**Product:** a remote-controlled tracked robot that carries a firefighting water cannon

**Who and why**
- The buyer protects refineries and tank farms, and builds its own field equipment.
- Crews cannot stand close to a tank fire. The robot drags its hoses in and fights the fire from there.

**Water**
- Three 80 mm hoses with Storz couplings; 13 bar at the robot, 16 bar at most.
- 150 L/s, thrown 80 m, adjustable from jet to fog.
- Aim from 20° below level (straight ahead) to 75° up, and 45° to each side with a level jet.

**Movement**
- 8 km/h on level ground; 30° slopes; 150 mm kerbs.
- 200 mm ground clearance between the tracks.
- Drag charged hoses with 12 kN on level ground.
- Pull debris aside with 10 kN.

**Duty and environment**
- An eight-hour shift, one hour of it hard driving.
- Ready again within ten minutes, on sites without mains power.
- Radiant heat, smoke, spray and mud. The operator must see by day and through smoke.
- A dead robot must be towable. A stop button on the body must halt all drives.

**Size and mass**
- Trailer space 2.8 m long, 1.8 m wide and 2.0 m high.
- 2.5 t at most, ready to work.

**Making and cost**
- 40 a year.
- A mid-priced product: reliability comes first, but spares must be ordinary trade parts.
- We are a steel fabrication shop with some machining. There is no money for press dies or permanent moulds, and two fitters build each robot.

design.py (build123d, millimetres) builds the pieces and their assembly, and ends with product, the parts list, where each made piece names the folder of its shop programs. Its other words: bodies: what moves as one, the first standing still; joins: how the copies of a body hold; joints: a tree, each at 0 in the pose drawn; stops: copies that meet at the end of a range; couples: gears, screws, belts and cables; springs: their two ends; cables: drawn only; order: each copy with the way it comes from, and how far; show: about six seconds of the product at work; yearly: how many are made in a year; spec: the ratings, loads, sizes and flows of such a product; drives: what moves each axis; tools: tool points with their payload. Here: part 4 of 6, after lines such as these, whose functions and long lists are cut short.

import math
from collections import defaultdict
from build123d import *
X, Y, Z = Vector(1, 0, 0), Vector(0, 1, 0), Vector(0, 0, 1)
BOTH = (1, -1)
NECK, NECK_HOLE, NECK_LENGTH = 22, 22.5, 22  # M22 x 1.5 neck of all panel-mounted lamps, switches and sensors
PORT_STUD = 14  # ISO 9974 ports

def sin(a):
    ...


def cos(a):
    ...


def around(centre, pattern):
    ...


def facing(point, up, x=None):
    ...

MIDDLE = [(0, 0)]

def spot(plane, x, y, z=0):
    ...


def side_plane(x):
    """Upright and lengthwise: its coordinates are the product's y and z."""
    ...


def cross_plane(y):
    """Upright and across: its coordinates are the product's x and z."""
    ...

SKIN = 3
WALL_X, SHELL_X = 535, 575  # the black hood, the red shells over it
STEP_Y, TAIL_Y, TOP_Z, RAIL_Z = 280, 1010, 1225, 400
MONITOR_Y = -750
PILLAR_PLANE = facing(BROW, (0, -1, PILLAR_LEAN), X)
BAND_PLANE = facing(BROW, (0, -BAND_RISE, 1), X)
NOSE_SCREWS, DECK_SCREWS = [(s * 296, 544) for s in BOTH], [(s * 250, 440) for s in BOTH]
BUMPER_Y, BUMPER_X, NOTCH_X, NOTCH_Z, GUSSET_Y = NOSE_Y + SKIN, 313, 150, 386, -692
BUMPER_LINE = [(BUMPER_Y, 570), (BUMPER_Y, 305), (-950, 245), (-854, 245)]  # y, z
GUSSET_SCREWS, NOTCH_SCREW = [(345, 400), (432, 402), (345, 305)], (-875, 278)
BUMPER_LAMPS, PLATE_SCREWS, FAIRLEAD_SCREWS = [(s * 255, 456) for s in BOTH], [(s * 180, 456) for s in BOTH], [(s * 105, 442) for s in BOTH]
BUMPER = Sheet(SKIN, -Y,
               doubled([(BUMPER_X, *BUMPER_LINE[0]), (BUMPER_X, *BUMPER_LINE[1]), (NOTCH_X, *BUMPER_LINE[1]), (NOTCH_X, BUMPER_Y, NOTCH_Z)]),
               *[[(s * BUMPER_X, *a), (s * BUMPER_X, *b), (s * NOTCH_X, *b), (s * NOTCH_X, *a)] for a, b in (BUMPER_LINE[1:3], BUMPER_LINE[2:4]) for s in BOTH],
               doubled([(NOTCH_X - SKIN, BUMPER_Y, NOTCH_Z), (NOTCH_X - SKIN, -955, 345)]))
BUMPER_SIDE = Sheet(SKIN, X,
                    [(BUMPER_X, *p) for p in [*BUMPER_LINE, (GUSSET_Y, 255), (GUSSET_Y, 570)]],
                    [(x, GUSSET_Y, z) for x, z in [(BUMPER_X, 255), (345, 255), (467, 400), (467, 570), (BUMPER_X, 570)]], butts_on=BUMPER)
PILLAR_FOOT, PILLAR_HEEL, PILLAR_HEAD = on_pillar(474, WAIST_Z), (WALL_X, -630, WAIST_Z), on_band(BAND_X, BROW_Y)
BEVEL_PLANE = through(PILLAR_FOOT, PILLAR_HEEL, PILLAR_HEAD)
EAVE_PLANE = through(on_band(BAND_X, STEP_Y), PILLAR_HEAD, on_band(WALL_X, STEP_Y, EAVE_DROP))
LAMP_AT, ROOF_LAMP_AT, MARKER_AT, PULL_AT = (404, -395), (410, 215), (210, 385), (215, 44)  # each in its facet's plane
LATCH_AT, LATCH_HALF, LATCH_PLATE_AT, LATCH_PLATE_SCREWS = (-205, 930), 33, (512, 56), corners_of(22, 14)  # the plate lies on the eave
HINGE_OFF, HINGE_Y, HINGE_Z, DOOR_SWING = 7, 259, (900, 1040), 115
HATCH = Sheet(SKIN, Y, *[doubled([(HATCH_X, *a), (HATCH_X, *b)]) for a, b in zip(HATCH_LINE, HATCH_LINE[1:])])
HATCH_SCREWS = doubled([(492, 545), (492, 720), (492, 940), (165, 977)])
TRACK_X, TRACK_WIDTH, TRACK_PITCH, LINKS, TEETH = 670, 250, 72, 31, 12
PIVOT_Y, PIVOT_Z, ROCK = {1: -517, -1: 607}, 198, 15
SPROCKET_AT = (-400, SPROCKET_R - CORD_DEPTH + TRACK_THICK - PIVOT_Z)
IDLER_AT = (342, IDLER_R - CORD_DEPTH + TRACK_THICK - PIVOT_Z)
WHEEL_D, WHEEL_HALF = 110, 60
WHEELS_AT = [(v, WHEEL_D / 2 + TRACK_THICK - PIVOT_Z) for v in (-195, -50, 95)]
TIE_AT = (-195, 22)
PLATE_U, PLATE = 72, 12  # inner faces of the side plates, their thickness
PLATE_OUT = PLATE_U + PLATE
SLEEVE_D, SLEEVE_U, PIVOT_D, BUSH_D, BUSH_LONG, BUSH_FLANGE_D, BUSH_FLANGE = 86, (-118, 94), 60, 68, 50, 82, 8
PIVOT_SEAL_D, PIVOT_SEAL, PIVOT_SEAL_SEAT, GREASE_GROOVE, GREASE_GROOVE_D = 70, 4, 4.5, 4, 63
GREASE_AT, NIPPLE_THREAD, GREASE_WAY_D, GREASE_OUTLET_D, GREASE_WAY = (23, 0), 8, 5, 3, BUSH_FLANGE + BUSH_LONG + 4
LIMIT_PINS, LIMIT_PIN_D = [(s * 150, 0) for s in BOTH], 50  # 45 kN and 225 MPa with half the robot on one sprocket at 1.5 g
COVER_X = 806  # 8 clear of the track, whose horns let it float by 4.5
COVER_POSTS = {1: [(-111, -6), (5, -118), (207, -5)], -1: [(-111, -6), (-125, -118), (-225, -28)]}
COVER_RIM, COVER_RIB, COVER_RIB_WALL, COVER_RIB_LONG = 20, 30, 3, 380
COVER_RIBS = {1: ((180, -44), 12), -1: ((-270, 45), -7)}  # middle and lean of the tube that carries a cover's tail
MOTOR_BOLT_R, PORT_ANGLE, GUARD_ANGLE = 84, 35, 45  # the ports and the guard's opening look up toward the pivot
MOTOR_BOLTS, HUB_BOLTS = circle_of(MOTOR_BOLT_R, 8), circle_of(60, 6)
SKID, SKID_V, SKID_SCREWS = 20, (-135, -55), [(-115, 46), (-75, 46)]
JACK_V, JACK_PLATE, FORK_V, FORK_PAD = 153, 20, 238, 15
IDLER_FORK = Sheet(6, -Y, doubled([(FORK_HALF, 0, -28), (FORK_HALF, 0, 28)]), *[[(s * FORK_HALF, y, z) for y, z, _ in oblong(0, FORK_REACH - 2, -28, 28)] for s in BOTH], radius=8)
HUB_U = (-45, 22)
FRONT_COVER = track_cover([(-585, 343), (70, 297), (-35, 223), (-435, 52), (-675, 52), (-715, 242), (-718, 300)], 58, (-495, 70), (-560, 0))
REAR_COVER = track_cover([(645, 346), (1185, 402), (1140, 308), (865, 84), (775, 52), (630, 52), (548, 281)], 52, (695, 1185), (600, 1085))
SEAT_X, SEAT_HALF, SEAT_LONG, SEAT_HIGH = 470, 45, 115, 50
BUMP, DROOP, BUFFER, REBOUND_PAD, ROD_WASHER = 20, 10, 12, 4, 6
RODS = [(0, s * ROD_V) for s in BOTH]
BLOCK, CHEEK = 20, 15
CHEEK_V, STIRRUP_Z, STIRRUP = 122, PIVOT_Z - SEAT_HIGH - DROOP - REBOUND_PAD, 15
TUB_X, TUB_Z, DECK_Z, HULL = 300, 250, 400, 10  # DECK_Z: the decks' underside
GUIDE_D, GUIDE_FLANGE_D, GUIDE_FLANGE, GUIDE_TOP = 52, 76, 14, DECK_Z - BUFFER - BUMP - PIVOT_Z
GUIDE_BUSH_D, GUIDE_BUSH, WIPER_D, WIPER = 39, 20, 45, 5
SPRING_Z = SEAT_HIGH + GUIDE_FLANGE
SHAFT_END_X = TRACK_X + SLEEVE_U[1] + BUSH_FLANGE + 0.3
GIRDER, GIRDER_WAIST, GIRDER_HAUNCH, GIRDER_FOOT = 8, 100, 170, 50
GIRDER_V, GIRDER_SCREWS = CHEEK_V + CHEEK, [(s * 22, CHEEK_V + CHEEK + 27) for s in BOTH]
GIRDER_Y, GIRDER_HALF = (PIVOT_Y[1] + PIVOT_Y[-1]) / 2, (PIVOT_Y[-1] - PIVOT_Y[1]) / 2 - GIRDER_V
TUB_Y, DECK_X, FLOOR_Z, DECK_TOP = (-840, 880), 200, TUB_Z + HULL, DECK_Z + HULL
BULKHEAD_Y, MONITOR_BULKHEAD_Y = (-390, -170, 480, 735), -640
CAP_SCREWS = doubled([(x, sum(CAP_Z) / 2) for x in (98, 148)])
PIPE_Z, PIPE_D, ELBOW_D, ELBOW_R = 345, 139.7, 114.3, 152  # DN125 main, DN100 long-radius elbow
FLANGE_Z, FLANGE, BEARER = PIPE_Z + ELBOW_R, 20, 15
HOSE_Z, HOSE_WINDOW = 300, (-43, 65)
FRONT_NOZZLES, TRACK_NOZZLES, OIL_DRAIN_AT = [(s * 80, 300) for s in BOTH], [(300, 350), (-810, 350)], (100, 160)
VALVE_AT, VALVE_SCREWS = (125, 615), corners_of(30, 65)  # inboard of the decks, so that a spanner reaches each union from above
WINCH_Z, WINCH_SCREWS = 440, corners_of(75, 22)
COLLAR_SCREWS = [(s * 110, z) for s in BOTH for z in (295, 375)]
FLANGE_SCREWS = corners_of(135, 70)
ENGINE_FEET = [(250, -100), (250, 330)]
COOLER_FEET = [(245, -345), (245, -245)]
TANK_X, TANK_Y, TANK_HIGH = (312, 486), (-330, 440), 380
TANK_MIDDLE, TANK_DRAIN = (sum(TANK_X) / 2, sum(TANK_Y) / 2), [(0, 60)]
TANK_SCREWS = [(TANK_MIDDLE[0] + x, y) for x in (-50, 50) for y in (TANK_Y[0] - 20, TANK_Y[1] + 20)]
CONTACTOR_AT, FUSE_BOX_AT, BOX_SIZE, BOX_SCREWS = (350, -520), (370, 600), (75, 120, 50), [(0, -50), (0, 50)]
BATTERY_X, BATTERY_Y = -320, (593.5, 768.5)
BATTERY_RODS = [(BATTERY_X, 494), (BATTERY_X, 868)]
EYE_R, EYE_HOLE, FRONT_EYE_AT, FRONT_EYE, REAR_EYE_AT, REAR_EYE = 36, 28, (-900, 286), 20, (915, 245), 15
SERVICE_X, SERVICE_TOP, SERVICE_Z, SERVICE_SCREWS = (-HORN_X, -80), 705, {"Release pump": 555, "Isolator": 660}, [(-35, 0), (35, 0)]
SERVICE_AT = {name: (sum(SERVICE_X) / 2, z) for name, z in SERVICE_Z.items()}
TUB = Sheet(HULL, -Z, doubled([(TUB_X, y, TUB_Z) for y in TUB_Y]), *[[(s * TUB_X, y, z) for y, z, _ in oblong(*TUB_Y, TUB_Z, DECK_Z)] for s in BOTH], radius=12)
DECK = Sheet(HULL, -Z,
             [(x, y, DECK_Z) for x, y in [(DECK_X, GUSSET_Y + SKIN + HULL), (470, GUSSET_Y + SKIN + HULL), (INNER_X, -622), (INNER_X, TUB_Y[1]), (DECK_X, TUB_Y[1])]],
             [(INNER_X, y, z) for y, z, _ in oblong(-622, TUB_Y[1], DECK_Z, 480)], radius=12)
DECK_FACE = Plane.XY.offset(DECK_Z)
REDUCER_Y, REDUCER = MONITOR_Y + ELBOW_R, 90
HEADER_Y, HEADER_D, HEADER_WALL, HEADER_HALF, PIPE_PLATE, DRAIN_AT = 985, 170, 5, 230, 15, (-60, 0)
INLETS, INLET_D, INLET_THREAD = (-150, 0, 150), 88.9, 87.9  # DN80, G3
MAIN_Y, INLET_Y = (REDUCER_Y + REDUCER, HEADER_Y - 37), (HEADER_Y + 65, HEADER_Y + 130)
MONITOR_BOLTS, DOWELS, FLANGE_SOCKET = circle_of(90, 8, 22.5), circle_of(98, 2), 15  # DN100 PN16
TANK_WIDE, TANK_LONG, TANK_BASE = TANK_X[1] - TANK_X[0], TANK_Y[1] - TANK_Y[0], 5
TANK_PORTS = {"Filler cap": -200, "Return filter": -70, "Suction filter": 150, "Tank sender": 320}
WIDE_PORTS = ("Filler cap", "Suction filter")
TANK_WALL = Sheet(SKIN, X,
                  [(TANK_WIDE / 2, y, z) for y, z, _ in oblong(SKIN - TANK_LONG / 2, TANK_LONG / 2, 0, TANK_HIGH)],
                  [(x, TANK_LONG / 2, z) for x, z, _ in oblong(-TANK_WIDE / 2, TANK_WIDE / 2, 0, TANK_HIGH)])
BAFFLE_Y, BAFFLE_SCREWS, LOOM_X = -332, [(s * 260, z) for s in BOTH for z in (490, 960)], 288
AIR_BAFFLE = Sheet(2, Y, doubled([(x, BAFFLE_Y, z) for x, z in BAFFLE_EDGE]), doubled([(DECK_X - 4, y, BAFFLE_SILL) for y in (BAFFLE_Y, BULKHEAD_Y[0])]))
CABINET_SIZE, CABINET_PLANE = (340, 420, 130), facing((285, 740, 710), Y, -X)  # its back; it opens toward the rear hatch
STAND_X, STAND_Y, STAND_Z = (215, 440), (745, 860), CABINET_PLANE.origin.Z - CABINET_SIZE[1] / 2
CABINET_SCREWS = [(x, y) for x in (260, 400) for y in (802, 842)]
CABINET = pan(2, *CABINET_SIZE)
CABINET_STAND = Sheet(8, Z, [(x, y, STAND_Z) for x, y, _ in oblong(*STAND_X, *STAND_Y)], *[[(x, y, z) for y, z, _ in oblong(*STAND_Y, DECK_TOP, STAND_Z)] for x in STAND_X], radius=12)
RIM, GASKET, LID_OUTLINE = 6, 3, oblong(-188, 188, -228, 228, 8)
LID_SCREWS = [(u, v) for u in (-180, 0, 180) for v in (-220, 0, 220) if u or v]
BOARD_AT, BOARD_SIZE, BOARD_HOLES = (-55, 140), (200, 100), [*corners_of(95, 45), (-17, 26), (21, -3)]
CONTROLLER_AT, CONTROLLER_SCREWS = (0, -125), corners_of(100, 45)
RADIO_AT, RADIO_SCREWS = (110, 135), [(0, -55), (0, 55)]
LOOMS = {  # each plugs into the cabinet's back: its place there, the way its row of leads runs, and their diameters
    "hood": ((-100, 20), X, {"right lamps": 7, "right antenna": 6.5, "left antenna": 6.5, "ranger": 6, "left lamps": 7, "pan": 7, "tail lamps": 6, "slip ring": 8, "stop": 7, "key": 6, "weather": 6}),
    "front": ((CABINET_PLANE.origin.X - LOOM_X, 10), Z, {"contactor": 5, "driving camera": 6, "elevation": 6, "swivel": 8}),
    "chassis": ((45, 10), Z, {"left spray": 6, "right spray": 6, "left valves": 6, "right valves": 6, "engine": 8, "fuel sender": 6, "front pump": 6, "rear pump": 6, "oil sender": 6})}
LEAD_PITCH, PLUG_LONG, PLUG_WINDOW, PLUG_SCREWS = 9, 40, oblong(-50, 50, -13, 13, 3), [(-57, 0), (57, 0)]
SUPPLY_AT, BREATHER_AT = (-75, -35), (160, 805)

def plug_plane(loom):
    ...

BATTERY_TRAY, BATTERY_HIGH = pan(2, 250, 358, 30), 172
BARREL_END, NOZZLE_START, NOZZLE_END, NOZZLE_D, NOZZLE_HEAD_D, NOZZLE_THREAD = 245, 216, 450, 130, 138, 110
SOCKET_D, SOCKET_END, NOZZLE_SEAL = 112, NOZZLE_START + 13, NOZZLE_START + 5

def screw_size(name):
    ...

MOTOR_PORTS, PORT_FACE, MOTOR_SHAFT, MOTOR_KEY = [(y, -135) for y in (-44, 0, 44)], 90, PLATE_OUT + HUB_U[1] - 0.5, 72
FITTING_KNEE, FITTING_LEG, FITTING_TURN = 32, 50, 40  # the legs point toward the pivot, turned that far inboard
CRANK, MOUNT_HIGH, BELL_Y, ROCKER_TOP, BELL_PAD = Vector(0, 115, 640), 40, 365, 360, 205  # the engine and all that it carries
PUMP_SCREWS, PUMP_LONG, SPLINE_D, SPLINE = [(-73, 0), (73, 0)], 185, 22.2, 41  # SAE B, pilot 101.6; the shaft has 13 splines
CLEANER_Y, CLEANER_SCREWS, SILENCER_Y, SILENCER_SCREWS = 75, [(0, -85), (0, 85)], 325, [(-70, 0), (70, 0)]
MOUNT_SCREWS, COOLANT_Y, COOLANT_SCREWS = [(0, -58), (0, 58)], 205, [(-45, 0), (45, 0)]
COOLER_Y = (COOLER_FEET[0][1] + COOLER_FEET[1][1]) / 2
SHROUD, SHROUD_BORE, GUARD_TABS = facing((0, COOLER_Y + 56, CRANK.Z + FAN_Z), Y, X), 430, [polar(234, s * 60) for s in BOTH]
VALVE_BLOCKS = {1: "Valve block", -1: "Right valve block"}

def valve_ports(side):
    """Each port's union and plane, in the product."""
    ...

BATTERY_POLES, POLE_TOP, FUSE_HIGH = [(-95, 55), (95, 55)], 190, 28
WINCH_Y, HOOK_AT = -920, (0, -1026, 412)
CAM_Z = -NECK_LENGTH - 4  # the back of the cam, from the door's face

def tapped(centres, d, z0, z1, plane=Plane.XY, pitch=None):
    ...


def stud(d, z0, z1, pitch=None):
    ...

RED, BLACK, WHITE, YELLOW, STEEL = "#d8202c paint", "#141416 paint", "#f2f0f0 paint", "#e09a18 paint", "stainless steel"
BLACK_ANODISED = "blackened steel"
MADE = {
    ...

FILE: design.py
    "Right side shell": {"folder": "right_side_shell", "material": "steel DC01", "finish": RED},
    "Left shoulder": {"folder": "left_shoulder", "material": "steel DC01", "finish": RED},
    "Right shoulder": {"folder": "right_shoulder", "material": "steel DC01", "finish": RED},
    "Shoulder front": {"folder": "shoulder_front", "material": "steel DC01", "finish": RED},
    "Shell front": {"folder": "shell_front", "material": "steel DC01", "finish": RED},
    "Shoulder back": {"folder": "shoulder_back", "material": "steel DC01", "finish": RED},
    "Bumper": {"folder": "bumper", "material": "steel DC01", "finish": RED},
    "Hood": {"folder": "hood", "material": "steel DC01", "finish": RED},
    "Left side shell": {"folder": "left_side_shell", "material": "steel DC01", "finish": RED},
    "Monitor plinth": {"folder": "monitor_plinth", "material": "steel DC01", "finish": RED},
    "Plinth cover": {"folder": "plinth_cover", "material": "steel DC01", "finish": RED},
    "Winch plate": {"folder": "winch_plate", "material": "steel DC01", "finish": BLACK},
    "Camera plinth": {"folder": "camera_plinth", "material": "steel DC01", "finish": BLACK},
    "Rear hatch": {"folder": "rear_hatch", "material": "steel DC01", "finish": BLACK},
    "Beacon guard": {"folder": "beacon_guard", "material": "steel DC01", "finish": BLACK},
    "Antenna bracket": {"folder": "antenna_bracket", "material": "steel DC01", "finish": BLACK},
    "Control tray": {"folder": "control_tray", "material": "steel DC01", "finish": BLACK},
    "Control bezel": {"folder": "control_bezel", "material": "steel DC01", "finish": BLACK},
    "Left front cover": {"folder": "left_front_cover", "material": "structural steel S355", "finish": BLACK},
    "Right front cover": {"folder": "right_front_cover", "material": "structural steel S355", "finish": BLACK},
    "Left rear cover": {"folder": "left_rear_cover", "material": "structural steel S355", "finish": BLACK},
    "Right rear cover": {"folder": "right_rear_cover", "material": "structural steel S355", "finish": BLACK},
    "Door": {"folder": "door", "material": "structural steel S355", "finish": BLACK},
    "Latch plate": {"folder": "latch_plate", "material": "steel DC01", "finish": BLACK},
    "Bar bush": {"folder": "bar_bush", "material": "mild steel S235", "finish": BLACK},
    "Left side wall": {"folder": "left_side_wall", "material": "steel DC01", "finish": BLACK},
    "Right side wall": {"folder": "right_side_wall", "material": "steel DC01", "finish": BLACK},
    "Lamp pocket": {"folder": "lamp_pocket", "material": "steel DC01", "finish": BLACK},
    "Tank wall": {"folder": "tank_wall", "material": "steel DC01", "finish": BLACK},
    "Tank baffle": {"folder": "tank_baffle", "material": "steel DC01", "finish": BLACK},
    "Left pillar": {"folder": "left_pillar", "material": "steel DC01", "finish": BLACK},
    "Right pillar": {"folder": "right_pillar", "material": "steel DC01", "finish": BLACK},
    "Rear housing": {"folder": "rear_housing", "material": "steel DC01", "finish": BLACK},
    "Frame post": {"folder": "frame_post", "material": "mild steel S235", "finish": BLACK},
    "Roof bar": {"folder": "roof_bar", "material": "mild steel S235", "finish": BLACK},
    "Front bar": {"folder": "front_bar", "material": "mild steel S235", "finish": BLACK},
    "Plinth post": {"folder": "plinth_post", "material": "aluminium 6061-T6", "finish": "aluminium"},
    "Shell boss": {"folder": "shell_boss", "material": "mild steel S235", "finish": RED},
    "Inner plate": {"folder": "inner_plate", "material": "structural steel S355", "finish": BLACK},
    "Outer plate": {"folder": "outer_plate", "material": "structural steel S355", "finish": BLACK},
    "Track skid": {"folder": "track_skid", "material": "acetal (POM)", "finish": "black plastic"},
    "Pivot sleeve": {"folder": "pivot_sleeve", "material": "structural steel S355", "finish": BLACK},
    "Pivot bush": {"folder": "pivot_bush", "material": "phosphor bronze", "finish": "bronze"},
    "Limit pin": {"folder": "limit_pin", "material": "structural steel S355", "finish": BLACK},
    "Jack plate": {"folder": "jack_plate", "material": "structural steel S355", "finish": BLACK},
    "Motor guard": {"folder": "motor_guard", "material": "structural steel S355", "finish": BLACK},
    "Idler fork": {"folder": "idler_fork", "material": "mild steel S235", "finish": "zinc steel"},
    "Fork pad": {"folder": "fork_pad", "material": "structural steel S355", "finish": "zinc steel"},
    "Road wheel": {"folder": "road_wheel", "material": "steel C45", "finish": BLACK},
    "Idler hub": {"folder": "idler_hub", "material": "structural steel S355", "finish": BLACK},
    "Idler disc": {"folder": "idler_disc", "material": "structural steel S355", "finish": BLACK},
    "Axle": {"folder": "axle", "material": "steel C45", "finish": "zinc steel"},
    "Axle spacer": {"folder": "axle_spacer", "material": "stainless steel 304", "finish": STEEL},
    "Tie bar": {"folder": "tie_bar", "material": "mild steel S235", "finish": "zinc steel"},
    "Cover post": {"folder": "cover_post", "material": "mild steel S235", "finish": "zinc steel"},
    "Cover rib": {"folder": "cover_rib", "material": "mild steel S235", "finish": BLACK},
    "Sprocket": {"folder": "sprocket", "material": "wear steel 450 HB", "finish": BLACK},
    "Sprocket hub": {"folder": "sprocket_hub", "material": "steel C45", "finish": BLACK},
    "End cap": {"folder": "end_cap", "material": "structural steel S355", "finish": "zinc steel"},
    "Pivot cap": {"folder": "pivot_cap", "material": "structural steel S355", "finish": "zinc steel"},
    "Sliding seat": {"folder": "sliding_seat", "material": "structural steel S355", "finish": BLACK},
    "Guide sleeve": {"folder": "guide_sleeve", "material": "structural steel S355", "finish": "zinc steel"},
    "Guide rod": {"folder": "guide_rod", "material": "alloy steel 42CrMo4", "finish": "chrome"},
    "Pivot shaft": {"folder": "pivot_shaft", "material": "alloy steel 42CrMo4", "finish": "chrome"},
    "Pivot spring": {"folder": "pivot_spring", "material": "spring steel", "finish": BLACK},
    "Limit block": {"folder": "limit_block", "material": "structural steel S355", "finish": BLACK},
    "Seat plate": {"folder": "seat_plate", "material": "structural steel S355", "finish": BLACK},
    "Seat cheek": {"folder": "seat_cheek", "material": "structural steel S355", "finish": BLACK},
    "Seat girder": {"folder": "seat_girder", "material": "structural steel S355", "finish": BLACK},
    "Girder foot": {"folder": "girder_foot", "material": "structural steel S355", "finish": BLACK},
    "Bulkhead": {"folder": "bulkhead", "material": "structural steel S355", "finish": BLACK},
    "Monitor bulkhead": {"folder": "monitor_bulkhead", "material": "structural steel S355", "finish": BLACK},
    "Rear plate": {"folder": "rear_plate", "material": "structural steel S355", "finish": BLACK},
    "Saddle cap": {"folder": "saddle_cap", "material": "structural steel S355", "finish": "zinc steel"},
    "Front plate": {"folder": "front_plate", "material": "structural steel S355", "finish": BLACK},
    "Tub": {"folder": "tub", "material": "mild steel S235", "finish": BLACK},
    "Left deck": {"folder": "left_deck", "material": "mild steel S235", "finish": BLACK},
    "Right deck": {"folder": "right_deck", "material": "mild steel S235", "finish": BLACK},
    "Flange bearer": {"folder": "flange_bearer", "material": "structural steel S355", "finish": BLACK},
    "Outrigger": {"folder": "outrigger", "material": "structural steel S355", "finish": BLACK},
    "Bumper tab": {"folder": "bumper_tab", "material": "structural steel S355", "finish": BLACK},
    "Front eye": {"folder": "front_eye", "material": "structural steel S355", "finish": BLACK},
    "Rear eye": {"folder": "rear_eye", "material": "structural steel S355", "finish": BLACK},
    "Monitor flange": {"folder": "monitor_flange", "material": "stainless steel 304", "finish": STEEL},
    "Water main": {"folder": "water_main", "material": "stainless steel 304", "finish": STEEL},
    "Pipe collar": {"folder": "pipe_collar", "material": "stainless steel 304", "finish": STEEL},
    "Header": {"folder": "header", "material": "stainless steel 304", "finish": STEEL},
    "Header cap": {"folder": "header_cap", "material": "stainless steel 304", "finish": STEEL},
    "Inlet nipple": {"folder": "inlet_nipple", "material": "stainless steel 304", "finish": STEEL, "threads": stud(INLET_THREAD, 65, 39, 2.309)},
    "Tank base": {"folder": "tank_base", "material": "mild steel S235", "finish": BLACK},
    "Tank top": {"folder": "tank_top", "material": "mild steel S235", "finish": BLACK},
    "Filler boss": {"folder": "filler_boss", "material": "mild steel S235", "finish": BLACK},
    "Port boss": {"folder": "port_boss", "material": "mild steel S235", "finish": BLACK},
    "Air baffle": {"folder": "air_baffle", "material": "steel DC01", "finish": BLACK},
    "Cabinet stand": {"folder": "cabinet_stand", "material": "mild steel S235", "finish": BLACK},
    "Cabinet": {"folder": "cabinet", "material": "steel DC01", "finish": "grey paint"},
    "Cabinet rim": {"folder": "cabinet_rim", "material": "mild steel S235", "finish": "grey paint"},
    "Cabinet lid": {"folder": "cabinet_lid", "material": "steel DC01", "finish": "grey paint"},
    "Cabinet seal": {"folder": "cabinet_seal", "material": "foam", "finish": "black rubber"},
    "Power board": {"folder": "power_board", "material": "FR4", "finish": "green plastic"},
    "Battery clamp": {"folder": "battery_clamp", "material": "mild steel S235", "finish": BLACK},
    "Battery tray": {"folder": "battery_tray", "material": "steel DC01", "finish": BLACK},
    "Monitor base": {"folder": "monitor_base", "material": "aluminium 6061-T6", "finish": "aluminium"},
    "Swivel stem": {"folder": "swivel_stem", "material": "aluminium 6061-T6", "finish": RED},
    "Gooseneck": {"folder": "gooseneck", "material": "aluminium A356", "finish": RED},
    "Ball elbow": {"folder": "ball_elbow", "material": "aluminium A356", "finish": RED},
    "Race retainer": {"folder": "race_retainer", "material": "stainless steel 304", "finish": STEEL},
    "Yoke plate": {"folder": "yoke_plate", "material": "aluminium 6061-T6", "finish": RED},
    "Pilot ring": {"folder": "pilot_ring", "material": "aluminium 6061-T6", "finish": "aluminium"},
    "Trunnion bush": {"folder": "trunnion_bush", "material": "phosphor bronze", "finish": "bronze"},
    "Gear case": {"folder": "gear_case", "material": "aluminium 6061-T6", "finish": BLACK},
    "Gear lid": {"folder": "gear_lid", "material": "aluminium 6061-T6", "finish": BLACK},
    "Cord tray": {"folder": "cord_tray", "material": "aluminium 6061-T6", "finish": BLACK_ANODISED},
    "Wheel washer": {"folder": "wheel_washer", "material": "stainless steel 304", "finish": STEEL},
    "Worm cap": {"folder": "worm_cap", "material": "aluminium 6061-T6", "finish": "aluminium"},
    "Handwheel": {"folder": "handwheel", "material": "aluminium 6061-T6", "finish": BLACK},
    "Drive cover": {"folder": "drive_cover", "material": "PA12", "finish": "black plastic"},
    "Barrel": {"folder": "barrel", "material": "aluminium 6061-T6", "finish": RED, "threads": stud(NOZZLE_THREAD, BARREL_END, SOCKET_END + 1, 2)},
    "Nozzle body": {"folder": "nozzle_body", "material": "aluminium 6061-T6", "finish": BLACK_ANODISED, "threads": tapped(MIDDLE, NOZZLE_THREAD, SOCKET_END, BARREL_END, pitch=2)},
    "Spider": {"folder": "spider", "material": "stainless steel 304", "finish": STEEL},
    "Baffle stem": {"folder": "baffle_stem", "material": "stainless steel 304", "finish": STEEL},
    "Baffle": {"folder": "baffle", "material": "aluminium 6061-T6", "finish": BLACK_ANODISED},
    "Pattern sleeve": {"folder": "pattern_sleeve", "material": "aluminium 6061-T6", "finish": BLACK_ANODISED},
    "Nozzle bumper": {"folder": "nozzle_bumper", "material": "rubber NBR", "finish": "black rubber"},
    "Sleeve collar": {"folder": "sleeve_collar", "material": "aluminium 6061-T6", "finish": RED},
    "Actuator mount": {"folder": "actuator_mount", "material": "aluminium 6061-T6", "finish": BLACK},
    "Cord guard": {"folder": "cord_guard", "material": "stainless steel 304", "finish": STEEL},
    "Camera base": {"folder": "camera_base", "material": "aluminium 6061-T6", "finish": WHITE},
    "Camera foot": {"folder": "camera_foot", "material": "aluminium 6061-T6", "finish": WHITE},
    "Pan spindle": {"folder": "pan_spindle", "material": "stainless steel 304", "finish": STEEL},
    "Head housing": {"folder": "head_housing", "material": "aluminium 6061-T6", "finish": WHITE},
    "Head lid": {"folder": "head_lid", "material": "aluminium 6061-T6", "finish": WHITE},
    "Tilt boss": {"folder": "tilt_boss", "material": "aluminium 6061-T6", "finish": WHITE},
    "Tilt shaft": {"folder": "tilt_shaft", "material": "stainless steel 304", "finish": STEEL},
}

# ---------------------------------------------------------------- where each copy goes, in the order of assembly

PLACES, BODIES = defaultdict(list), defaultdict(list, chassis=[])
JOINS, JOINTS, STOPS, COUPLES, SPRINGS, DRIVES = [], [], [], [], [], []


def put(name, at, body="chassis"):
    PLACES[name].append(at.location if isinstance(at, Plane) else at)
    BODIES[body].append(f"{name}-{len(PLACES[name])}")
    return BODIES[body][-1]


def step(copies, way=None, travel=0, **more):
    names = [copies] if isinstance(copies, str) else list(copies)
    return {"put": names, **({"from": list(way), "travel": travel} if way is not None else {}), **more}


def group(name, steps, way=None, travel=0, **more):
    return [{"group": name, "steps": steps}, step("@" + name, way, travel, **more)]


def join(kind, first, *others):
    JOINS.extend([first, other, kind] for other in others)


def moved(plane, x=0, y=0, z=0):
    return facing(spot(plane, x, y, z), plane.z_dir, plane.x_dir)


def flipped(plane, z=0):
    """The same x, the opposite normal."""
    return facing(spot(plane, 0, 0, z), -plane.z_dir, plane.x_dir)


def screws(name, plane, centres, z=0, body="chassis", behind=False, via=None):
    """Screws whose heads bear at z of a plane, from its front or from behind; via: their move or moves out of a closed room."""
    way, travel = -plane.z_dir if behind else plane.z_dir, screw_size(name)[2] + 2
    names = [put(name, facing(spot(plane, *c, z), way, plane.x_dir), body) for c in centres]
    return step(names, way, travel) if via is None else step(names, path=[list(move) for move in (way * travel, *(via if isinstance(via, list) else [via]))])


def clinch_nuts(sheet, d, plane, centres, t=SKIN):
    """Pressed into the back of a sheet whose face lies in the plane."""
    nuts = [put(f"Clinch nut M{d}", flipped(moved(plane, *c), -t)) for c in centres]
    join("press", sheet, *nuts)
    return step(nuts, -plane.z_dir, 30)


def bearing(name, plane, shaft, shaft_body, housing, housing_body):
    """shaft, housing: what each ring is pressed to; None where it slides into place and is clamped by its faces."""
    rings = put(f"{name} inner", plane, shaft_body), put(f"{name} outer", plane, housing_body)
    JOINS.extend([race, seat, "press"] for race, seat in zip(rings, (shaft, housing)) if seat)
    return rings


def panel_mount(name, plane, grip=SKIN, via=()):
    """via: the nut's moves out of a closed room."""
    part, nut = put(name, plane), put("Panel nut", flipped(plane, -grip))
    return [step(part, plane.z_dir, 90), step(nut, path=[list(move) for move in via]) if via else step(nut, -plane.z_dir, NECK_LENGTH)]


def pressed(name, plane, into, body="chassis", travel=30, behind=False):
    """A bush or seal that is pressed into its seat, from the plane's front or from behind."""
    copy = put(name, plane, body)
    join("press", into, copy)
    return step(copy, -plane.z_dir if behind else plane.z_dir, travel)


def handed(name, side):
    return f"{'Left' if side > 0 else 'Right'} {name}"


def hinge(name, on, moves, at, axis, **more):
    JOINTS.append({"name": name, "type": "hinge", "on": on, "moves": moves, "at": list(at), "axis": list(axis), **more})


def drive(joint, by, rated, peak, speed):
    # The tracks and the winch have brakes; on the other axes a self-locking worm or screw stands as the brake
    DRIVES.append({"joint": joint, "by": list(by), "rated": rated, "peak": peak, "speed": speed, "brake": True})


CORNERS = {f"{'front' if end > 0 else 'rear'} {'left' if side > 0 else 'right'}": (side, end) for end in BOTH for side in BOTH}


def nozzle_planes(side):
    """The water curtain's nozzles for the rear track, the front track and the nose."""
    return [*[facing((side * x, *c), side * X, Y) for x, c in zip((SEAT_X + GIRDER / 2, TUB_X), TRACK_NOZZLES)], moved(cross_plane(TUB_Y[0] - HULL), *FRONT_NOZZLES[side < 0])]


def build_chassis():
    """MAG welded in a jig."""
    tub = put("Tub", TUB.place())
    walls = [*[put("Bulkhead", cross_plane(y)) for y in BULKHEAD_Y], put("Rear plate", cross_plane(TUB_Y[1])), put("Monitor bulkhead", cross_plane(MONITOR_BULKHEAD_Y))]
    front = put("Front plate", cross_plane(TUB_Y[0]))
    join("weld", tub, front, *walls)
    order = [step(tub), step(walls, Z, 250), step(front, -Y, 30)]
    for s in BOTH:
        deck = put(handed("deck", s), DECK.place(s))
        bearer = put("Flange bearer", Pos(s * FLANGE_SCREWS[0][0], MONITOR_Y, FLANGE_Z - BEARER))
        outrigger = put("Outrigger", facing((0, GUSSET_Y + SKIN + HULL / 2, 0), -s * Y, s * X))
        cheeks = [put("Seat cheek", facing((s * SEAT_X, y + e * (CHEEK_V + CHEEK / 2), DECK_Z), -s * Y, s * X)) for y in PIVOT_Y.values() for e in BOTH]
        join("weld", tub, deck, outrigger, *cheeks)
        join("weld", deck, outrigger, *cheeks, *walls)
        join("weld", bearer, front, walls[-1])
        girder = put("Seat girder", moved(side_plane(s * SEAT_X), GIRDER_Y, DECK_Z))
        feet = [put("Girder foot", facing((s * SEAT_X, y, STIRRUP_Z), Z, end * X)) for end, y in PIVOT_Y.items()]
        join("weld", girder, deck, *feet)
        for cheek, foot in zip((cheeks[0], cheeks[-1]), feet):
            join("weld", cheek, girder, foot)
        eye = put("Rear eye", moved(side_plane(s * (TUB_X + REAR_EYE / 2)), *REAR_EYE_AT))
        tab = put("Bumper tab", moved(side_plane(s * (NOTCH_X + SKIN + HULL / 2)), *NOTCH_SCREW))
        join("weld", tub, eye)
        join("weld", front, tab)
        order += [step(deck, Z, 120), step(bearer, Z, 30), step([outrigger, *cheeks], s * X, 260), step(girder, s * X, 100), step(feet, -Z, 60), step(eye, Y, 150), step(tab, -Y, 40)]
    eye = put("Front eye", moved(side_plane(0), *FRONT_EYE_AT))
    join("weld", front, eye)
    order.append(step(eye, -Y, 40))
    tray = put("Battery tray", Pos(BATTERY_X, sum(BATTERY_Y) / 2, DECK_TOP) * BATTERY_TRAY.place())
    stand = put("Cabinet stand", CABINET_STAND.place())
    join("weld", "Right deck-1", tray)
    join("weld", "Left deck-1", stand)
    order += [step([tray, stand], Z, 100), *panel_mount("Oil drain", facing((*OIL_DRAIN_AT, TUB_Z), -Z, X), HULL)]
    for s, name in VALVE_BLOCKS.items():
        floor = facing((s * VALVE_AT[0], VALVE_AT[1], FLOOR_Z), Z, X)
        block, ahead = [step(put(name, floor))], []
        for union, port in valve_ports(s).values():
            if port.z_dir == -Y:  # these come through the bulkhead
                ahead.append(step(put(union, port), path=[[0, -100, 0], [0, 0, 260]]))
            else:
                block.append(step(put(union, port), port.z_dir, 20))
        order += [*group(name.lower(), block, path=[[-s * 45, 0, 0], [0, 0, 260]]), screws("Hex bolt M10x25", floor, VALVE_SCREWS, -HULL, behind=True), *ahead]
    for side, end in CORNERS.values():  # the hoses' ends pass the bare windows; the split grommets close round them afterwards
        grommet = put("Hose grommet", facing((side * (TUB_X - HULL / 2), PIVOT_Y[end], HOSE_Z), side * X, end * Y))
        join("glue", tub, grommet)
        order.append(step(grommet, side * X, 30))
    for s in BOTH:
        rear, *others = nozzle_planes(s)
        order += panel_mount("Spray nozzle", rear, GIRDER, via=(rear.z_dir * -40, Z * -250))
        for name, plane in (("Hose gland", facing((s * TUB_X, *TRACK_NOZZLES[0]), s * X, Y)), *[("Spray nozzle", p) for p in others]):
            order += panel_mount(name, plane, HULL, via=(plane.z_dir * -105, Z * 250))
    for name, centre in (("Winch contactor", CONTACTOR_AT), ("Fuse box", FUSE_BOX_AT)):
        order += [step(put(name, Pos(*centre, DECK_TOP)), Z, 100), screws("Cap screw M6x20", DECK_FACE, around(centre, BOX_SCREWS), behind=True)]
    return order


def build_spring_seat(name, side, end):
    slide, out = f"{name} seat", side * X
    centre = Vector(side * SEAT_X, PIVOT_Y[end], PIVOT_Z)
    level, face = facing(centre, Z, out), facing(centre + out * SEAT_HALF, out, side * Y)
    sole = facing((centre.X, centre.Y, STIRRUP_Z - STIRRUP / 2), side * end * Z, out)

    def on_rods(piece, z, body="chassis"):
        return [put(piece, moved(level, *r, z - PIVOT_Z), body) for r in RODS]

    rods, buffers, pads = on_rods("Guide rod", STIRRUP_Z), on_rods("Bump buffer", DECK_Z - BUFFER), on_rods("Rebound pad", STIRRUP_Z)
    springs, sleeves = on_rods("Pivot spring", PIVOT_Z + SPRING_Z, slide), on_rods("Guide sleeve", PIVOT_Z, slide)
    seat, block, shaft = put("Sliding seat", level, slide), put("Limit block", face.offset(BLOCK / 2), slide), put("Pivot shaft", face.offset(BLOCK), slide)
    plate, back = put("Seat plate", sole), flipped(face, -2 * SEAT_HALF)
    join("weld", seat, block)
    join("press", seat, *sleeves)
    join("glue", handed("deck-1", side), *buffers)
    join("glue", plate, *pads)
    steps = [step(seat), step(block, out, 20), step(sleeves, Z, 110)]
    for sleeve, r in zip(sleeves, RODS):
        axis = moved(level, *r)
        for mouth in (axis.offset(GUIDE_TOP), flipped(axis, -SEAT_HIGH)):
            steps += [pressed("Guide bush", mouth.offset(-WIPER - GUIDE_BUSH), sleeve, slide), pressed("Rod wiper", mouth.offset(-WIPER), sleeve, slide)]
        steps.append(step(put("Grease nipple", facing(spot(axis, -GUIDE_FLANGE_D / 2, 0, SEAT_HIGH + GUIDE_FLANGE / 2), -out, Y), slide), -out, 20))
    steps += [step(shaft, out, 120), step(put("End cap", back, slide), -out, 20), screws("Hex bolt M16x40", back, MIDDLE, 10, slide)]
    JOINTS.append({"name": f"{name} spring", "type": "slide", "on": "chassis", "moves": slide, "at": list(centre), "axis": list(Z), "range": [-DROOP, BUMP]})
    STOPS.extend([{"joint": f"{name} spring", "at": -DROOP, "between": [sleeves[0], pads[0]]}, {"joint": f"{name} spring", "at": BUMP, "between": [sleeves[0], buffers[0]]}])
    SPRINGS.extend({"copy": c, "from": [slide, list(spot(level, *r, SPRING_Z))], "to": ["chassis", list(spot(level, *r, DECK_Z - PIVOT_Z))]} for c, r in zip(springs, RODS))
    under = STIRRUP_Z - STIRRUP - ROD_WASHER
    return block, [step(rods, -Z, 300), step(on_rods("Rod washer", DECK_TOP), Z, 20), screws("Hex bolt M16x45", level, RODS, DECK_TOP + ROD_WASHER - PIVOT_Z),
                   step(buffers, -Z, 300), step(springs, -Z, 300), *group(slide, steps, -Z, 260), step(pads, -Z, 30), step(plate, -Z, 30),
                   step(on_rods("Rod washer", under), -Z, 20), screws("Hex bolt M16x45", level, RODS, under - PIVOT_Z, behind=True),
                   screws("Hex bolt M16x35", facing(sole.origin, Z, end * X), GIRDER_SCREWS, -STIRRUP / 2, behind=True)]


def unit_plane(side, end, u, at=(0, 0)):
    """On a track unit, at u and (v, w); its normal points outward, its x toward the idler."""
    return facing((side * (TRACK_X + u), PIVOT_Y[end] + end * at[0], PIVOT_Z + at[1]), side * X, end * Y)


def motor_plane(side, end, angle=PORT_ANGLE):
    return facing(unit_plane(side, end, -PLATE_OUT, SPROCKET_AT).origin, side * X, (0, end * cos(angle), sin(angle)))


def fitting_planes(side, end):
    motor, toward = motor_plane(side, end), motor_plane(side, end, PORT_ANGLE - 90).x_dir * cos(FITTING_TURN) - X * side * sin(FITTING_TURN)
    return sorted((facing(spot(motor, PORT_FACE, y, z), motor.x_dir, toward) for y, z in MOTOR_PORTS), key=lambda p: p.origin.Z)


def build_track_unit(name, side, end, block):
    body, out, along, rims = f"{name} unit", side * X, end * Y, {}

    def at(u, centre=(0, 0)):
        return unit_plane(side, end, u, centre)

    def plate_at(u, centre=(0, 0)):
        return facing(at(u, centre).origin, end * X, along)

    def bolts(centres):
        return [step([put("Hex bolt M12x30", facing(at(s * PLATE_OUT, c).origin, s * out), body) for c in centres], s * out, 32) for s in BOTH]

    def wheel(label, centre, kind, way, travel):
        turning, middle = f"{name} {label}", at(0, centre)
        hub, axle = put(kind, middle, turning), put("Axle", middle, body)
        steps, rim = [step(hub)], hub
        if kind == "Idler hub":
            rim = put("Idler disc", middle, turning)
            join("weld", hub, rim)
            steps.append(step(rim, out, 90))
        steps.append(step(axle, out, 150))
        for face in (middle, flipped(middle)):
            steps += [step(bearing("Wheel bearing", face.offset(WHEEL_HALF - 15), None, body, hub, turning), face.z_dir, 35), step(put("Axle spacer", face.offset(WHEEL_HALF), body), face.z_dir, 20)]
        hinge(turning, body, turning, middle.origin, X)
        rims[turning] = rim
        return group(turning, steps, way, travel)

    inner, outer, sleeve = put("Inner plate", plate_at(-PLATE_U - PLATE / 2), body), put("Outer plate", plate_at(PLATE_U + PLATE / 2), body), put("Pivot sleeve", at(0), body)
    jack = facing(at(0, (JACK_V + JACK_PLATE / 2, IDLER_AT[1])).origin, along, -end * X)
    jack_plate, motor = put("Jack plate", jack, body), motor_plane(side, end)
    pins = {v * end < 0: put("Limit pin", flipped(at(PLATE_OUT, (v, w))), body) for v, w in LIMIT_PINS}
    guard = put("Motor guard", flipped(motor_plane(side, end, GUARD_ANGLE)), body)
    mouths = flipped(at(SLEEVE_U[0])), at(SLEEVE_U[1])
    bushes = [put("Pivot bush", mouth, body) for mouth in mouths]
    join("weld", inner, sleeve, jack_plate, guard, *pins.values())
    join("weld", outer, sleeve, jack_plate, *pins.values())
    join("press", sleeve, *bushes)
    order = [step(inner), step(sleeve, out, 80), step(jack_plate, out, 200), step(outer, out, 40), step(pins.values(), -out, 180), step(guard, -out, 30), step(bushes[0], -out, 60), step(bushes[1], out, 60),
             *[pressed("Pivot seal", mouth.offset(BUSH_FLANGE - PIVOT_SEAL_SEAT), bush, body) for mouth, bush in zip(mouths, bushes)]]

    turning = f"{name} sprocket"
    hub, keyed = at(0, SPROCKET_AT), at(-PLATE_OUT, SPROCKET_AT)
    case, shaft, sprocket = put("Track motor", motor, body), put("Motor shaft", keyed, turning), put("Sprocket", hub, turning)
    order += [step([case, shaft], -out, 320), screws("Hex bolt M12x30", motor, MOTOR_BOLTS, PLATE, body),
              *[step(put(piece, p, body), p.z_dir, 30) for piece in ("Port adapter", "Hose fitting") for p in fitting_planes(side, end)],
              step(put("Motor key", moved(keyed, 19.5, 0, MOTOR_KEY), turning), along, 20), step(put("Sprocket hub", hub, turning), out, 140), step(sprocket, out, 120),
              screws("Hex bolt M12x35", hub, HUB_BOLTS, 10, turning), step(put("End cap", hub.offset(HUB_U[1]), turning), out, 80), screws("Hex bolt M16x40", hub, MIDDLE, HUB_U[1] + 10, turning)]

    reach = FORK_V - FORK_PAD - JACK_V - JACK_PLATE / 2
    order += group(f"{name} jack", [step(put("Hex bolt M16x70", jack.offset(reach - 10), body)), step(put("Jam nut", jack.offset(JACK_PLATE / 2), body), -along, 50)], along, 260)
    fork, pad = put("Idler fork", facing(at(0, (FORK_V, IDLER_AT[1])).origin, Z, end * X).location * IDLER_FORK.place(), body), put("Fork pad", jack.offset(reach), body)
    join("weld", fork, pad)
    order += group(f"{name} fork", [step(fork), step(pad, -along, 20)], along, 180)
    order += wheel("idler", IDLER_AT, "Idler hub", along, 160) + bolts([IDLER_AT])
    for k, centre in enumerate(WHEELS_AT):
        order += wheel(f"wheel {k + 1}", centre, "Road wheel", -Z, 120) + bolts([centre])
    for s in BOTH:
        order += [step(put("Track skid", plate_at(s * (PLATE_U - SKID / 2)), body), Z, 80),
                  step([put("Hex bolt M8x45", facing(at(s * PLATE_OUT, c).origin, s * out), body) for c in SKID_SCREWS], s * out, 47),
                  step([put("Lock nut M8", facing(at(s * (PLATE_U - SKID), c).origin, -s * out), body) for c in SKID_SCREWS], -s * out, 16)]
    track = put("Rubber track", plate_at(0), body)
    order += [step(put("Tie bar", at(0, TIE_AT), body), Z, 120), *bolts([TIE_AT]), step(track, in_place="wound"),
              step([put("Cover post", at(PLATE_OUT, c), body) for c in COVER_POSTS[end]], out, 60)]

    hinge(f"{name} rock", f"{name} seat", body, at(0).origin, X, range=[-ROCK, ROCK], holds_by="load")
    STOPS.extend({"joint": f"{name} rock", "at": -ROCK if ahead else ROCK, "between": [pin, block]} for ahead, pin in pins.items())
    hinge(f"{name} drive", body, turning, hub.origin, X)
    drive(f"{name} drive", (case, shaft), 600, 650, 1160)  # 160 cm3 at 28 MPa and 34 L/min: 17 kN of pull in all, 10 km/h
    COUPLES.extend({"follows": joint, "drive": f"{name} drive", "between": [rim, sprocket], "belt": track} for joint, rim in rims.items())
    cover, sheet = ("front cover", FRONT_COVER) if end > 0 else ("rear cover", REAR_COVER)
    cap, (middle, lean) = facing(at(SHAFT_END_X - TRACK_X).origin, out, side * Y), COVER_RIBS[end]
    panel = put(handed(cover, side), sheet.place(side), body)
    rib = put("Cover rib", facing(at(COVER_X - SKIN - COVER_RIB / 2 - TRACK_X, middle).origin, out, along * cos(lean) + Z * sin(lean)), body)
    join("weld", panel, rib)
    return [*group(body, order, out, 500), step(put("Grease nipple", moved(cap, *GREASE_AT), f"{name} seat"), out, 60),
            step(put("Pivot cap", cap, f"{name} seat"), out, 60), screws("Hex bolt M16x40", cap, MIDDLE, 10, f"{name} seat"),
            *group(f"{name} cover", [step(panel), step(rib, -out, 200)], out, 200), step([put("Button screw M10x16", at(COVER_X - TRACK_X, c), body) for c in COVER_POSTS[end]], out, 20)]


def build_running_gear():
    order = []
    for name, (side, end) in CORNERS.items():
        block, steps = build_spring_seat(name, side, end)
        order += steps + build_track_unit(name, side, end, block)
    return order


def build_water_main():
    """TIG welded aside, and lowered into the saddles."""
    def aft(y, x=0):
        return facing((x, y, PIPE_Z), Y, -X)

    top = facing((0, MONITOR_Y, FLANGE_Z), Z, X)
    main, collar, cone = put("Water main", aft(MAIN_Y[0])), put("Pipe collar", aft(TUB_Y[1])), put("Pipe cone", aft(REDUCER_Y))
    elbow, flange, header = put("Pipe elbow", top), put("Monitor flange", top), put("Header", aft(HEADER_Y))
    nipples = [put("Inlet nipple", aft(INLET_Y[0], x)) for x in INLETS]
    ends = [facing((s * HEADER_HALF, HEADER_Y, PIPE_Z), s * X, Z) for s in BOTH]
    caps = [put("Header cap", e) for e in ends]
    dowels = [put("Dowel", moved(top, *c)) for c in DOWELS]
    join("press", flange, *dowels)
    join("weld", main, collar, cone, header)
    join("weld", elbow, cone, flange)
    join("weld", header, *nipples, *caps)
    order = group("water main", [step(main), step(header, Y, 80), step(collar, -Y, 1420), step(cone, -Y, 20), step(elbow, -Y, 20), step(flange, Z, 20), step(dowels, Z, 30), step(nipples, Y, 40), *[step(c, e.z_dir, 20) for c, e in zip(caps, ends)]], Z, 320)
    order += [screws("Hex bolt M12x35", top, FLANGE_SCREWS, FLANGE), screws("Hex bolt M12x25", cross_plane(TUB_Y[1]), COLLAR_SCREWS, HULL)]
    for wall in (*[facing(Y * y, Y, -X) for y in (MONITOR_BULKHEAD_Y, *BULKHEAD_Y)], cross_plane(TUB_Y[1] - HULL)):
        order += [step(put("Saddle cap", wall), path=[list(wall.z_dir * 10), [0, 0, 150]]),
                  *[screws("Hex bolt M16x25", wall, [c for c in CAP_SCREWS if s * c[0] > 0], -HULL, behind=True, via=wall.x_dir * s * 170 if wall.origin.Y == MONITOR_BULKHEAD_Y else Z * 150) for s in BOTH]]
    return [*order, step([put("Hose coupling", aft(INLET_Y[1] - 24, x)) for x in INLETS], Y, 120),
            *[step(put(name, moved(e, *port, PIPE_PLATE)), e.z_dir, 18) for name, port in (("Spray valve", (0, 0)), ("Drain cock", DRAIN_AT)) for e in ends]]

def build_power_pack():
    deck, crank = Plane.XY.offset(DECK_TOP), facing(CRANK, Z, X)
    feet, sole = [(s * x, y) for s in BOTH for x, y in ENGINE_FEET], MOUNT_HIGH + 12
    pack = [step(put("Engine", crank))]
    for k in range(2):
        pad = facing(CRANK + Y * (BELL_Y + k * PUMP_LONG), Y, X)
        pack += [step(put("Pump", pad), Y, 50), screws("Hex bolt M12x35", pad, PUMP_SCREWS, 14)]
    for name, seat, centres in (("Air cleaner", moved(crank, 0, CLEANER_Y, ROCKER_TOP), CLEANER_SCREWS), ("Silencer", moved(crank, 0, SILENCER_Y, BELL_PAD), SILENCER_SCREWS),
                                ("Coolant tank", moved(crank, 0, COOLANT_Y, ROCKER_TOP), COOLANT_SCREWS)):
        pack += [step(put(name, seat), Z, 200), screws("Hex bolt M8x20", seat, centres, 5)]
    order = [step([put("Engine mount", moved(deck, *f)) for f in feet], Z, 120),
             screws("Hex bolt M10x16", deck, [c for f in feet for c in around(f, MOUNT_SCREWS)], 5),
             *group("power pack", pack, Z, 150), *[step(put("Lock nut M12", moved(deck, x, y, sole)), path=[[0, 0, 18], [x / 2, 0, 0]]) for x, y in feet],
             step(put("Cooler", moved(deck, 0, COOLER_Y)), path=[[0, -32, 0], [0, 0, 850]]), *[screws("Hex bolt M10x16", deck, [(s * x, y) for x, y in COOLER_FEET], 6, via=X * s * 100) for s in BOTH]]
    for s in BOTH:
        half = facing(SHROUD.origin, Y, s * X)
        order += [step(put("Fan guard", half), s * X, 330), screws("Hex bolt M6x12", half, GUARD_TABS, 2)]
    for s, name in ((1, "oil tank"), (-1, "fuel tank")):
        seat = facing((s * TANK_MIDDLE[0], TANK_MIDDLE[1], DECK_TOP), Z, X)
        floor = seat.offset(TANK_BASE)
        base, baffle, top = put("Tank base", seat), put("Tank baffle", facing(floor.origin, -Y, X)), put("Tank top", floor.offset(TANK_HIGH))
        walls = [put("Tank wall", floor.location * Rot(0, 0, a) * TANK_WALL.place()) for a in (0, 180)]
        join("weld", base, baffle, *walls)
        ports, sump = {n: moved(floor, 0, y, TANK_HIGH + TANK_BASE) for n, y in TANK_PORTS.items()}, flipped(moved(floor, *TANK_DRAIN[0]), -PORT_STUD - 1)
        bosses, drain = [put("Filler boss" if n in WIDE_PORTS else "Port boss", at) for n, at in ports.items()], put("Port boss", sump)
        join("weld", base, drain)
        join("weld", top, *walls, *bosses)
        join("weld", *walls)
        order += [*group(name, [step(base), step(drain, -Z, 20), step(baffle, Z, 20), step(walls[0], X, 200), step(walls[1], -X, 200), step(top, Z, 20), step(bosses, Z, 20),
                                step([put(n, at) for n, at in ports.items()], Z, TANK_HIGH), step(put("Drain plug", sump), -Z, 20)], Z, 850),
                  screws("Hex bolt M10x16", deck, [(s * x, y) for x, y in TANK_SCREWS], TANK_BASE)]
    face = cross_plane(BAFFLE_Y)
    baffle, trim = put("Air baffle", AIR_BAFFLE.place()), put("Edge trim", face)
    join("glue", baffle, trim)
    return [*order, step(baffle, Z, 700), screws("Hex bolt M6x12", face, BAFFLE_SCREWS, AIR_BAFFLE.t), step(trim, -Y, 30),
            step([put("Threaded rod M8x200", moved(deck, *r, 200 - HULL)) for r in BATTERY_RODS], Z, 30), step([put("Nut M8", moved(deck, *r)) for r in BATTERY_RODS], Z, 200)]


def service_plane(name):
    """It faces the rear hatch, y up."""
    x, z = SERVICE_AT[name]
    return facing((x, TUB_Y[1], z), Y, -X)


def build_service_units():
    """They stay on the chassis, and are cabled and piped before the hood goes on."""
    return [each for name in SERVICE_AT for each in (step(put(name, service_plane(name)), Y, 100), screws("Hex bolt M6x12", service_plane(name), SERVICE_SCREWS, 4))]


def build_cabinet():
    """It is wired on the bench."""
    back, deep, stand = CABINET_PLANE, CABINET_SIZE[2], Plane.XY.offset(STAND_Z)
    cabinet, rim = put("Cabinet", back.location * CABINET.place()), put("Cabinet rim", back.offset(deep))
    posts = [put("Standoff", moved(back, *c)) for c in around(BOARD_AT, BOARD_HOLES)]
    join("weld", cabinet, rim)
    join("press", cabinet, *posts)
    inside = [step(cabinet), step(rim, Y, 20), step(posts, -Y, 12), *panel_mount("Supply plug", flipped(moved(back, *SUPPLY_AT)), 2), *panel_mount("Breather", flipped(moved(stand, *BREATHER_AT)), 2)]
    for plane in map(plug_plane, LOOMS):
        inside += [step(put("Loom plug", plane), -Y, 30), screws("Button screw M4x8", plane, PLUG_SCREWS, -2, behind=True)]
    inside += [step(put("Power board", moved(back, *BOARD_AT, 8)), Y, deep + RIM), screws("Cap screw M3x8", back, around(BOARD_AT, BOARD_HOLES), 9.6)]
    for name, centre, pattern in (("Controller", CONTROLLER_AT, CONTROLLER_SCREWS), ("Radio", RADIO_AT, RADIO_SCREWS)):
        inside += [step(put(name, moved(back, *centre, 2)), Y, deep + RIM), screws("Button screw M6x12", back, around(centre, pattern), behind=True)]
    return [*group("cabinet", inside, Z, 850), screws("Hex bolt M8x12", stand, CABINET_SCREWS, 2, via=[Z * 20, Y * 150])]


def build_rear_bay():
    """The batteries and the cabinet's lid go in and out by the rear hatch."""
    deck, out, front = Plane.XY.offset(DECK_TOP), Y * 700, CABINET_PLANE.offset(CABINET_SIZE[2] + RIM + GASKET * 2 / 3)

    def lifted(names, rise):
        return step(names, path=[list(Z * rise), list(out)])

    seats = [facing((BATTERY_X, y, DECK_TOP + 2), Z, s * X) for y, s in zip(BATTERY_Y, BOTH)]
    batteries, fuse = [put("Battery", seat) for seat in seats], put("Battery fuse", moved(seats[1], *BATTERY_POLES[0], POLE_TOP))
    join("clamp", fuse, batteries[1])
    lid, seal = put("Cabinet lid", front), put("Cabinet seal", flipped(front))
    join("glue", lid, seal)
    return [*[lifted(battery, 200) for battery in batteries], lifted(put("Battery clamp", moved(deck, BATTERY_X, sum(BATTERY_Y) / 2, BATTERY_HIGH + 2)), 30),
            lifted([put("Lock nut M8", moved(deck, *r, BATTERY_HIGH + 8)) for r in BATTERY_RODS], 20), lifted(fuse, 30),
            *group("cabinet lid", [step(lid), step(seal, -Y, 40)], Y, 300), screws("Cap screw M5x12", front, LID_SCREWS, SKIN),
            step(put("Rear hatch", HATCH.place()), Y, 250), screws("Button screw M6x10", cross_plane(TAIL_Y + SKIN), HATCH_SCREWS, behind=True)]


def build_bumper():
    face = cross_plane(BUMPER_Y)
    case, drum = put("Winch", Pos(0, WINCH_Y, WINCH_Z)), put("Winch drum", Pos(0, WINCH_Y, WINCH_Z), "winch drum")
    hinge("winch", "chassis", "winch drum", (0, WINCH_Y, WINCH_Z), X)
    drive("winch", (case, drum), 476, 603, 85)
    # The drum holds 11 m of rope; hanging plumb, the hook nears the floor after 280 mm
    JOINTS.append({"name": "rope", "type": "cord", "on": "chassis", "moves": "hook", "at": list(Vector(HOOK_AT) + Z * 8), "axis": [0, 0, -1], "range": [0, 280]})
    COUPLES.append({"follows": "rope", "drive": "winch", "ratio": math.radians(47), "drum": drum})
    bumper = put("Bumper", BUMPER.place())
    steps = [step(bumper), clinch_nuts(bumper, 6, face, PLATE_SCREWS)]
    for s in BOTH:
        wing, cheek = put(handed("bumper side", s), BUMPER_SIDE.place(s)), put("Notch cheek", moved(side_plane(s * (NOTCH_X + SKIN / 2) - SKIN / 2), BUMPER_Y, BUMPER_LINE[-1][1]))
        join("weld", bumper, wing, cheek)
        steps += [step(wing, s * X, 20), step(cheek, Z, 340)]
    steps += [step(put("Winch plate", face), -Y, 20), screws("Button screw M6x10", face, PLATE_SCREWS, SKIN), step(put("Fairlead", moved(face, 0, FAIRLEAD_SCREWS[0][1], -SKIN - 15)), Y, 330),
              screws("Button screw M8x20", face, FAIRLEAD_SCREWS, SKIN)]
    for name, centre in zip(("Bumper lamp", "Driving camera"), BUMPER_LAMPS):
        steps += panel_mount(name, moved(face, *centre, SKIN), 2 * SKIN)
    nuts = [put("Weld nut", flipped(moved(face, *c), -SKIN)) for c in NOSE_SCREWS]
    join("weld", bumper, *nuts)
    steps.insert(1, step(nuts, Y, 170))
    return [step([case, drum], -Y, 300), screws("Hex bolt M10x25", cross_plane(TUB_Y[0]), around((0, WINCH_Z), WINCH_SCREWS), behind=True),
            *group("bumper", steps, -Y, 450), screws("Button screw M8x12", cross_plane(GUSSET_Y), [(s * x, z) for s in BOTH for x, z in GUSSET_SCREWS]),
            *[screws("Button screw M8x12", side_plane(s * NOTCH_X), [NOTCH_SCREW], behind=s > 0, via=Z * -100) for s in BOTH], step(put("Hook", Pos(HOOK_AT), "hook"), -Y, 100)]


def mirrored(plane, side):
    """The plane's twin on that side of the robot."""
    def turn(v):
        return Vector(side * v.X, v.Y, v.Z)
    return facing(turn(plane.origin), turn(plane.z_dir), turn(plane.x_dir))


def pocket_plane(side):
    return moved(PILLAR_PLANE, side * LAMP_AT[0], LAMP_AT[1], -SKIN - 48)


def beacon_plane(side):
    return mirrored(moved(BAND_PLANE, *ROOF_LAMP_AT), side)


def marker_plane(side):
    return mirrored(facing(spot(BEVEL_PLANE, *MARKER_AT), BEVEL_PLANE.z_dir, (Vector(PILLAR_FOOT) - Vector(PILLAR_HEAD)).normalized()), side)


def eave_plane(side, centre):
    return mirrored(moved(EAVE_PLANE, *centre), side)


def build_door(side):
    """The way to a tank's filler and filters, and to the engine."""
    body, turning, out, pillar = handed("door", side).lower(), handed("latch", side).lower(), side * X, handed("pillar-1", side)
    axis, face = Vector(side * (WALL_X + HINGE_OFF), HINGE_Y), facing((side * (WALL_X + SKIN), *LATCH_AT), out, side * Y)
    door = put("Door", side_plane(side * WALL_X - SKIN * (side < 0)), body)
    hinges = [(put("Hinge pin", facing(axis + Z * z, Z, -out)), put("Hinge socket", facing(axis + Z * z, Z, -Y), body)) for z in HINGE_Z]
    for pin, leaf in hinges:
        join("weld", pillar, pin)
        join("weld", door, leaf)
    latch, cam = [put("Door latch", face, body), put("Latch spindle", face, turning)], put("Latch cam", face, turning)
    hinge(body, "chassis", body, axis + Z * HINGE_Z[0], side * Z, range=[0, DOOR_SWING], after={turning: 90}, holds_by=[cam, pillar])
    hinge(turning, body, turning, face.origin, -X, range=[0, 90], holds_by=latch)
    STOPS.extend([{"joint": body, "at": 0, "between": [door, pillar]}, {"joint": body, "at": DOOR_SWING, "between": [door, handed("side shell-1", side)]}])
    return [step(door, out, 20), *[step(pair, out, 20) for pair in hinges], step(latch, out, 40), step(put("Panel nut", flipped(face, -SKIN), body), -out, 30),
            step(cam, -out, 30), screws("Button screw M6x10", face, MIDDLE, CAM_Z, turning, behind=True)]
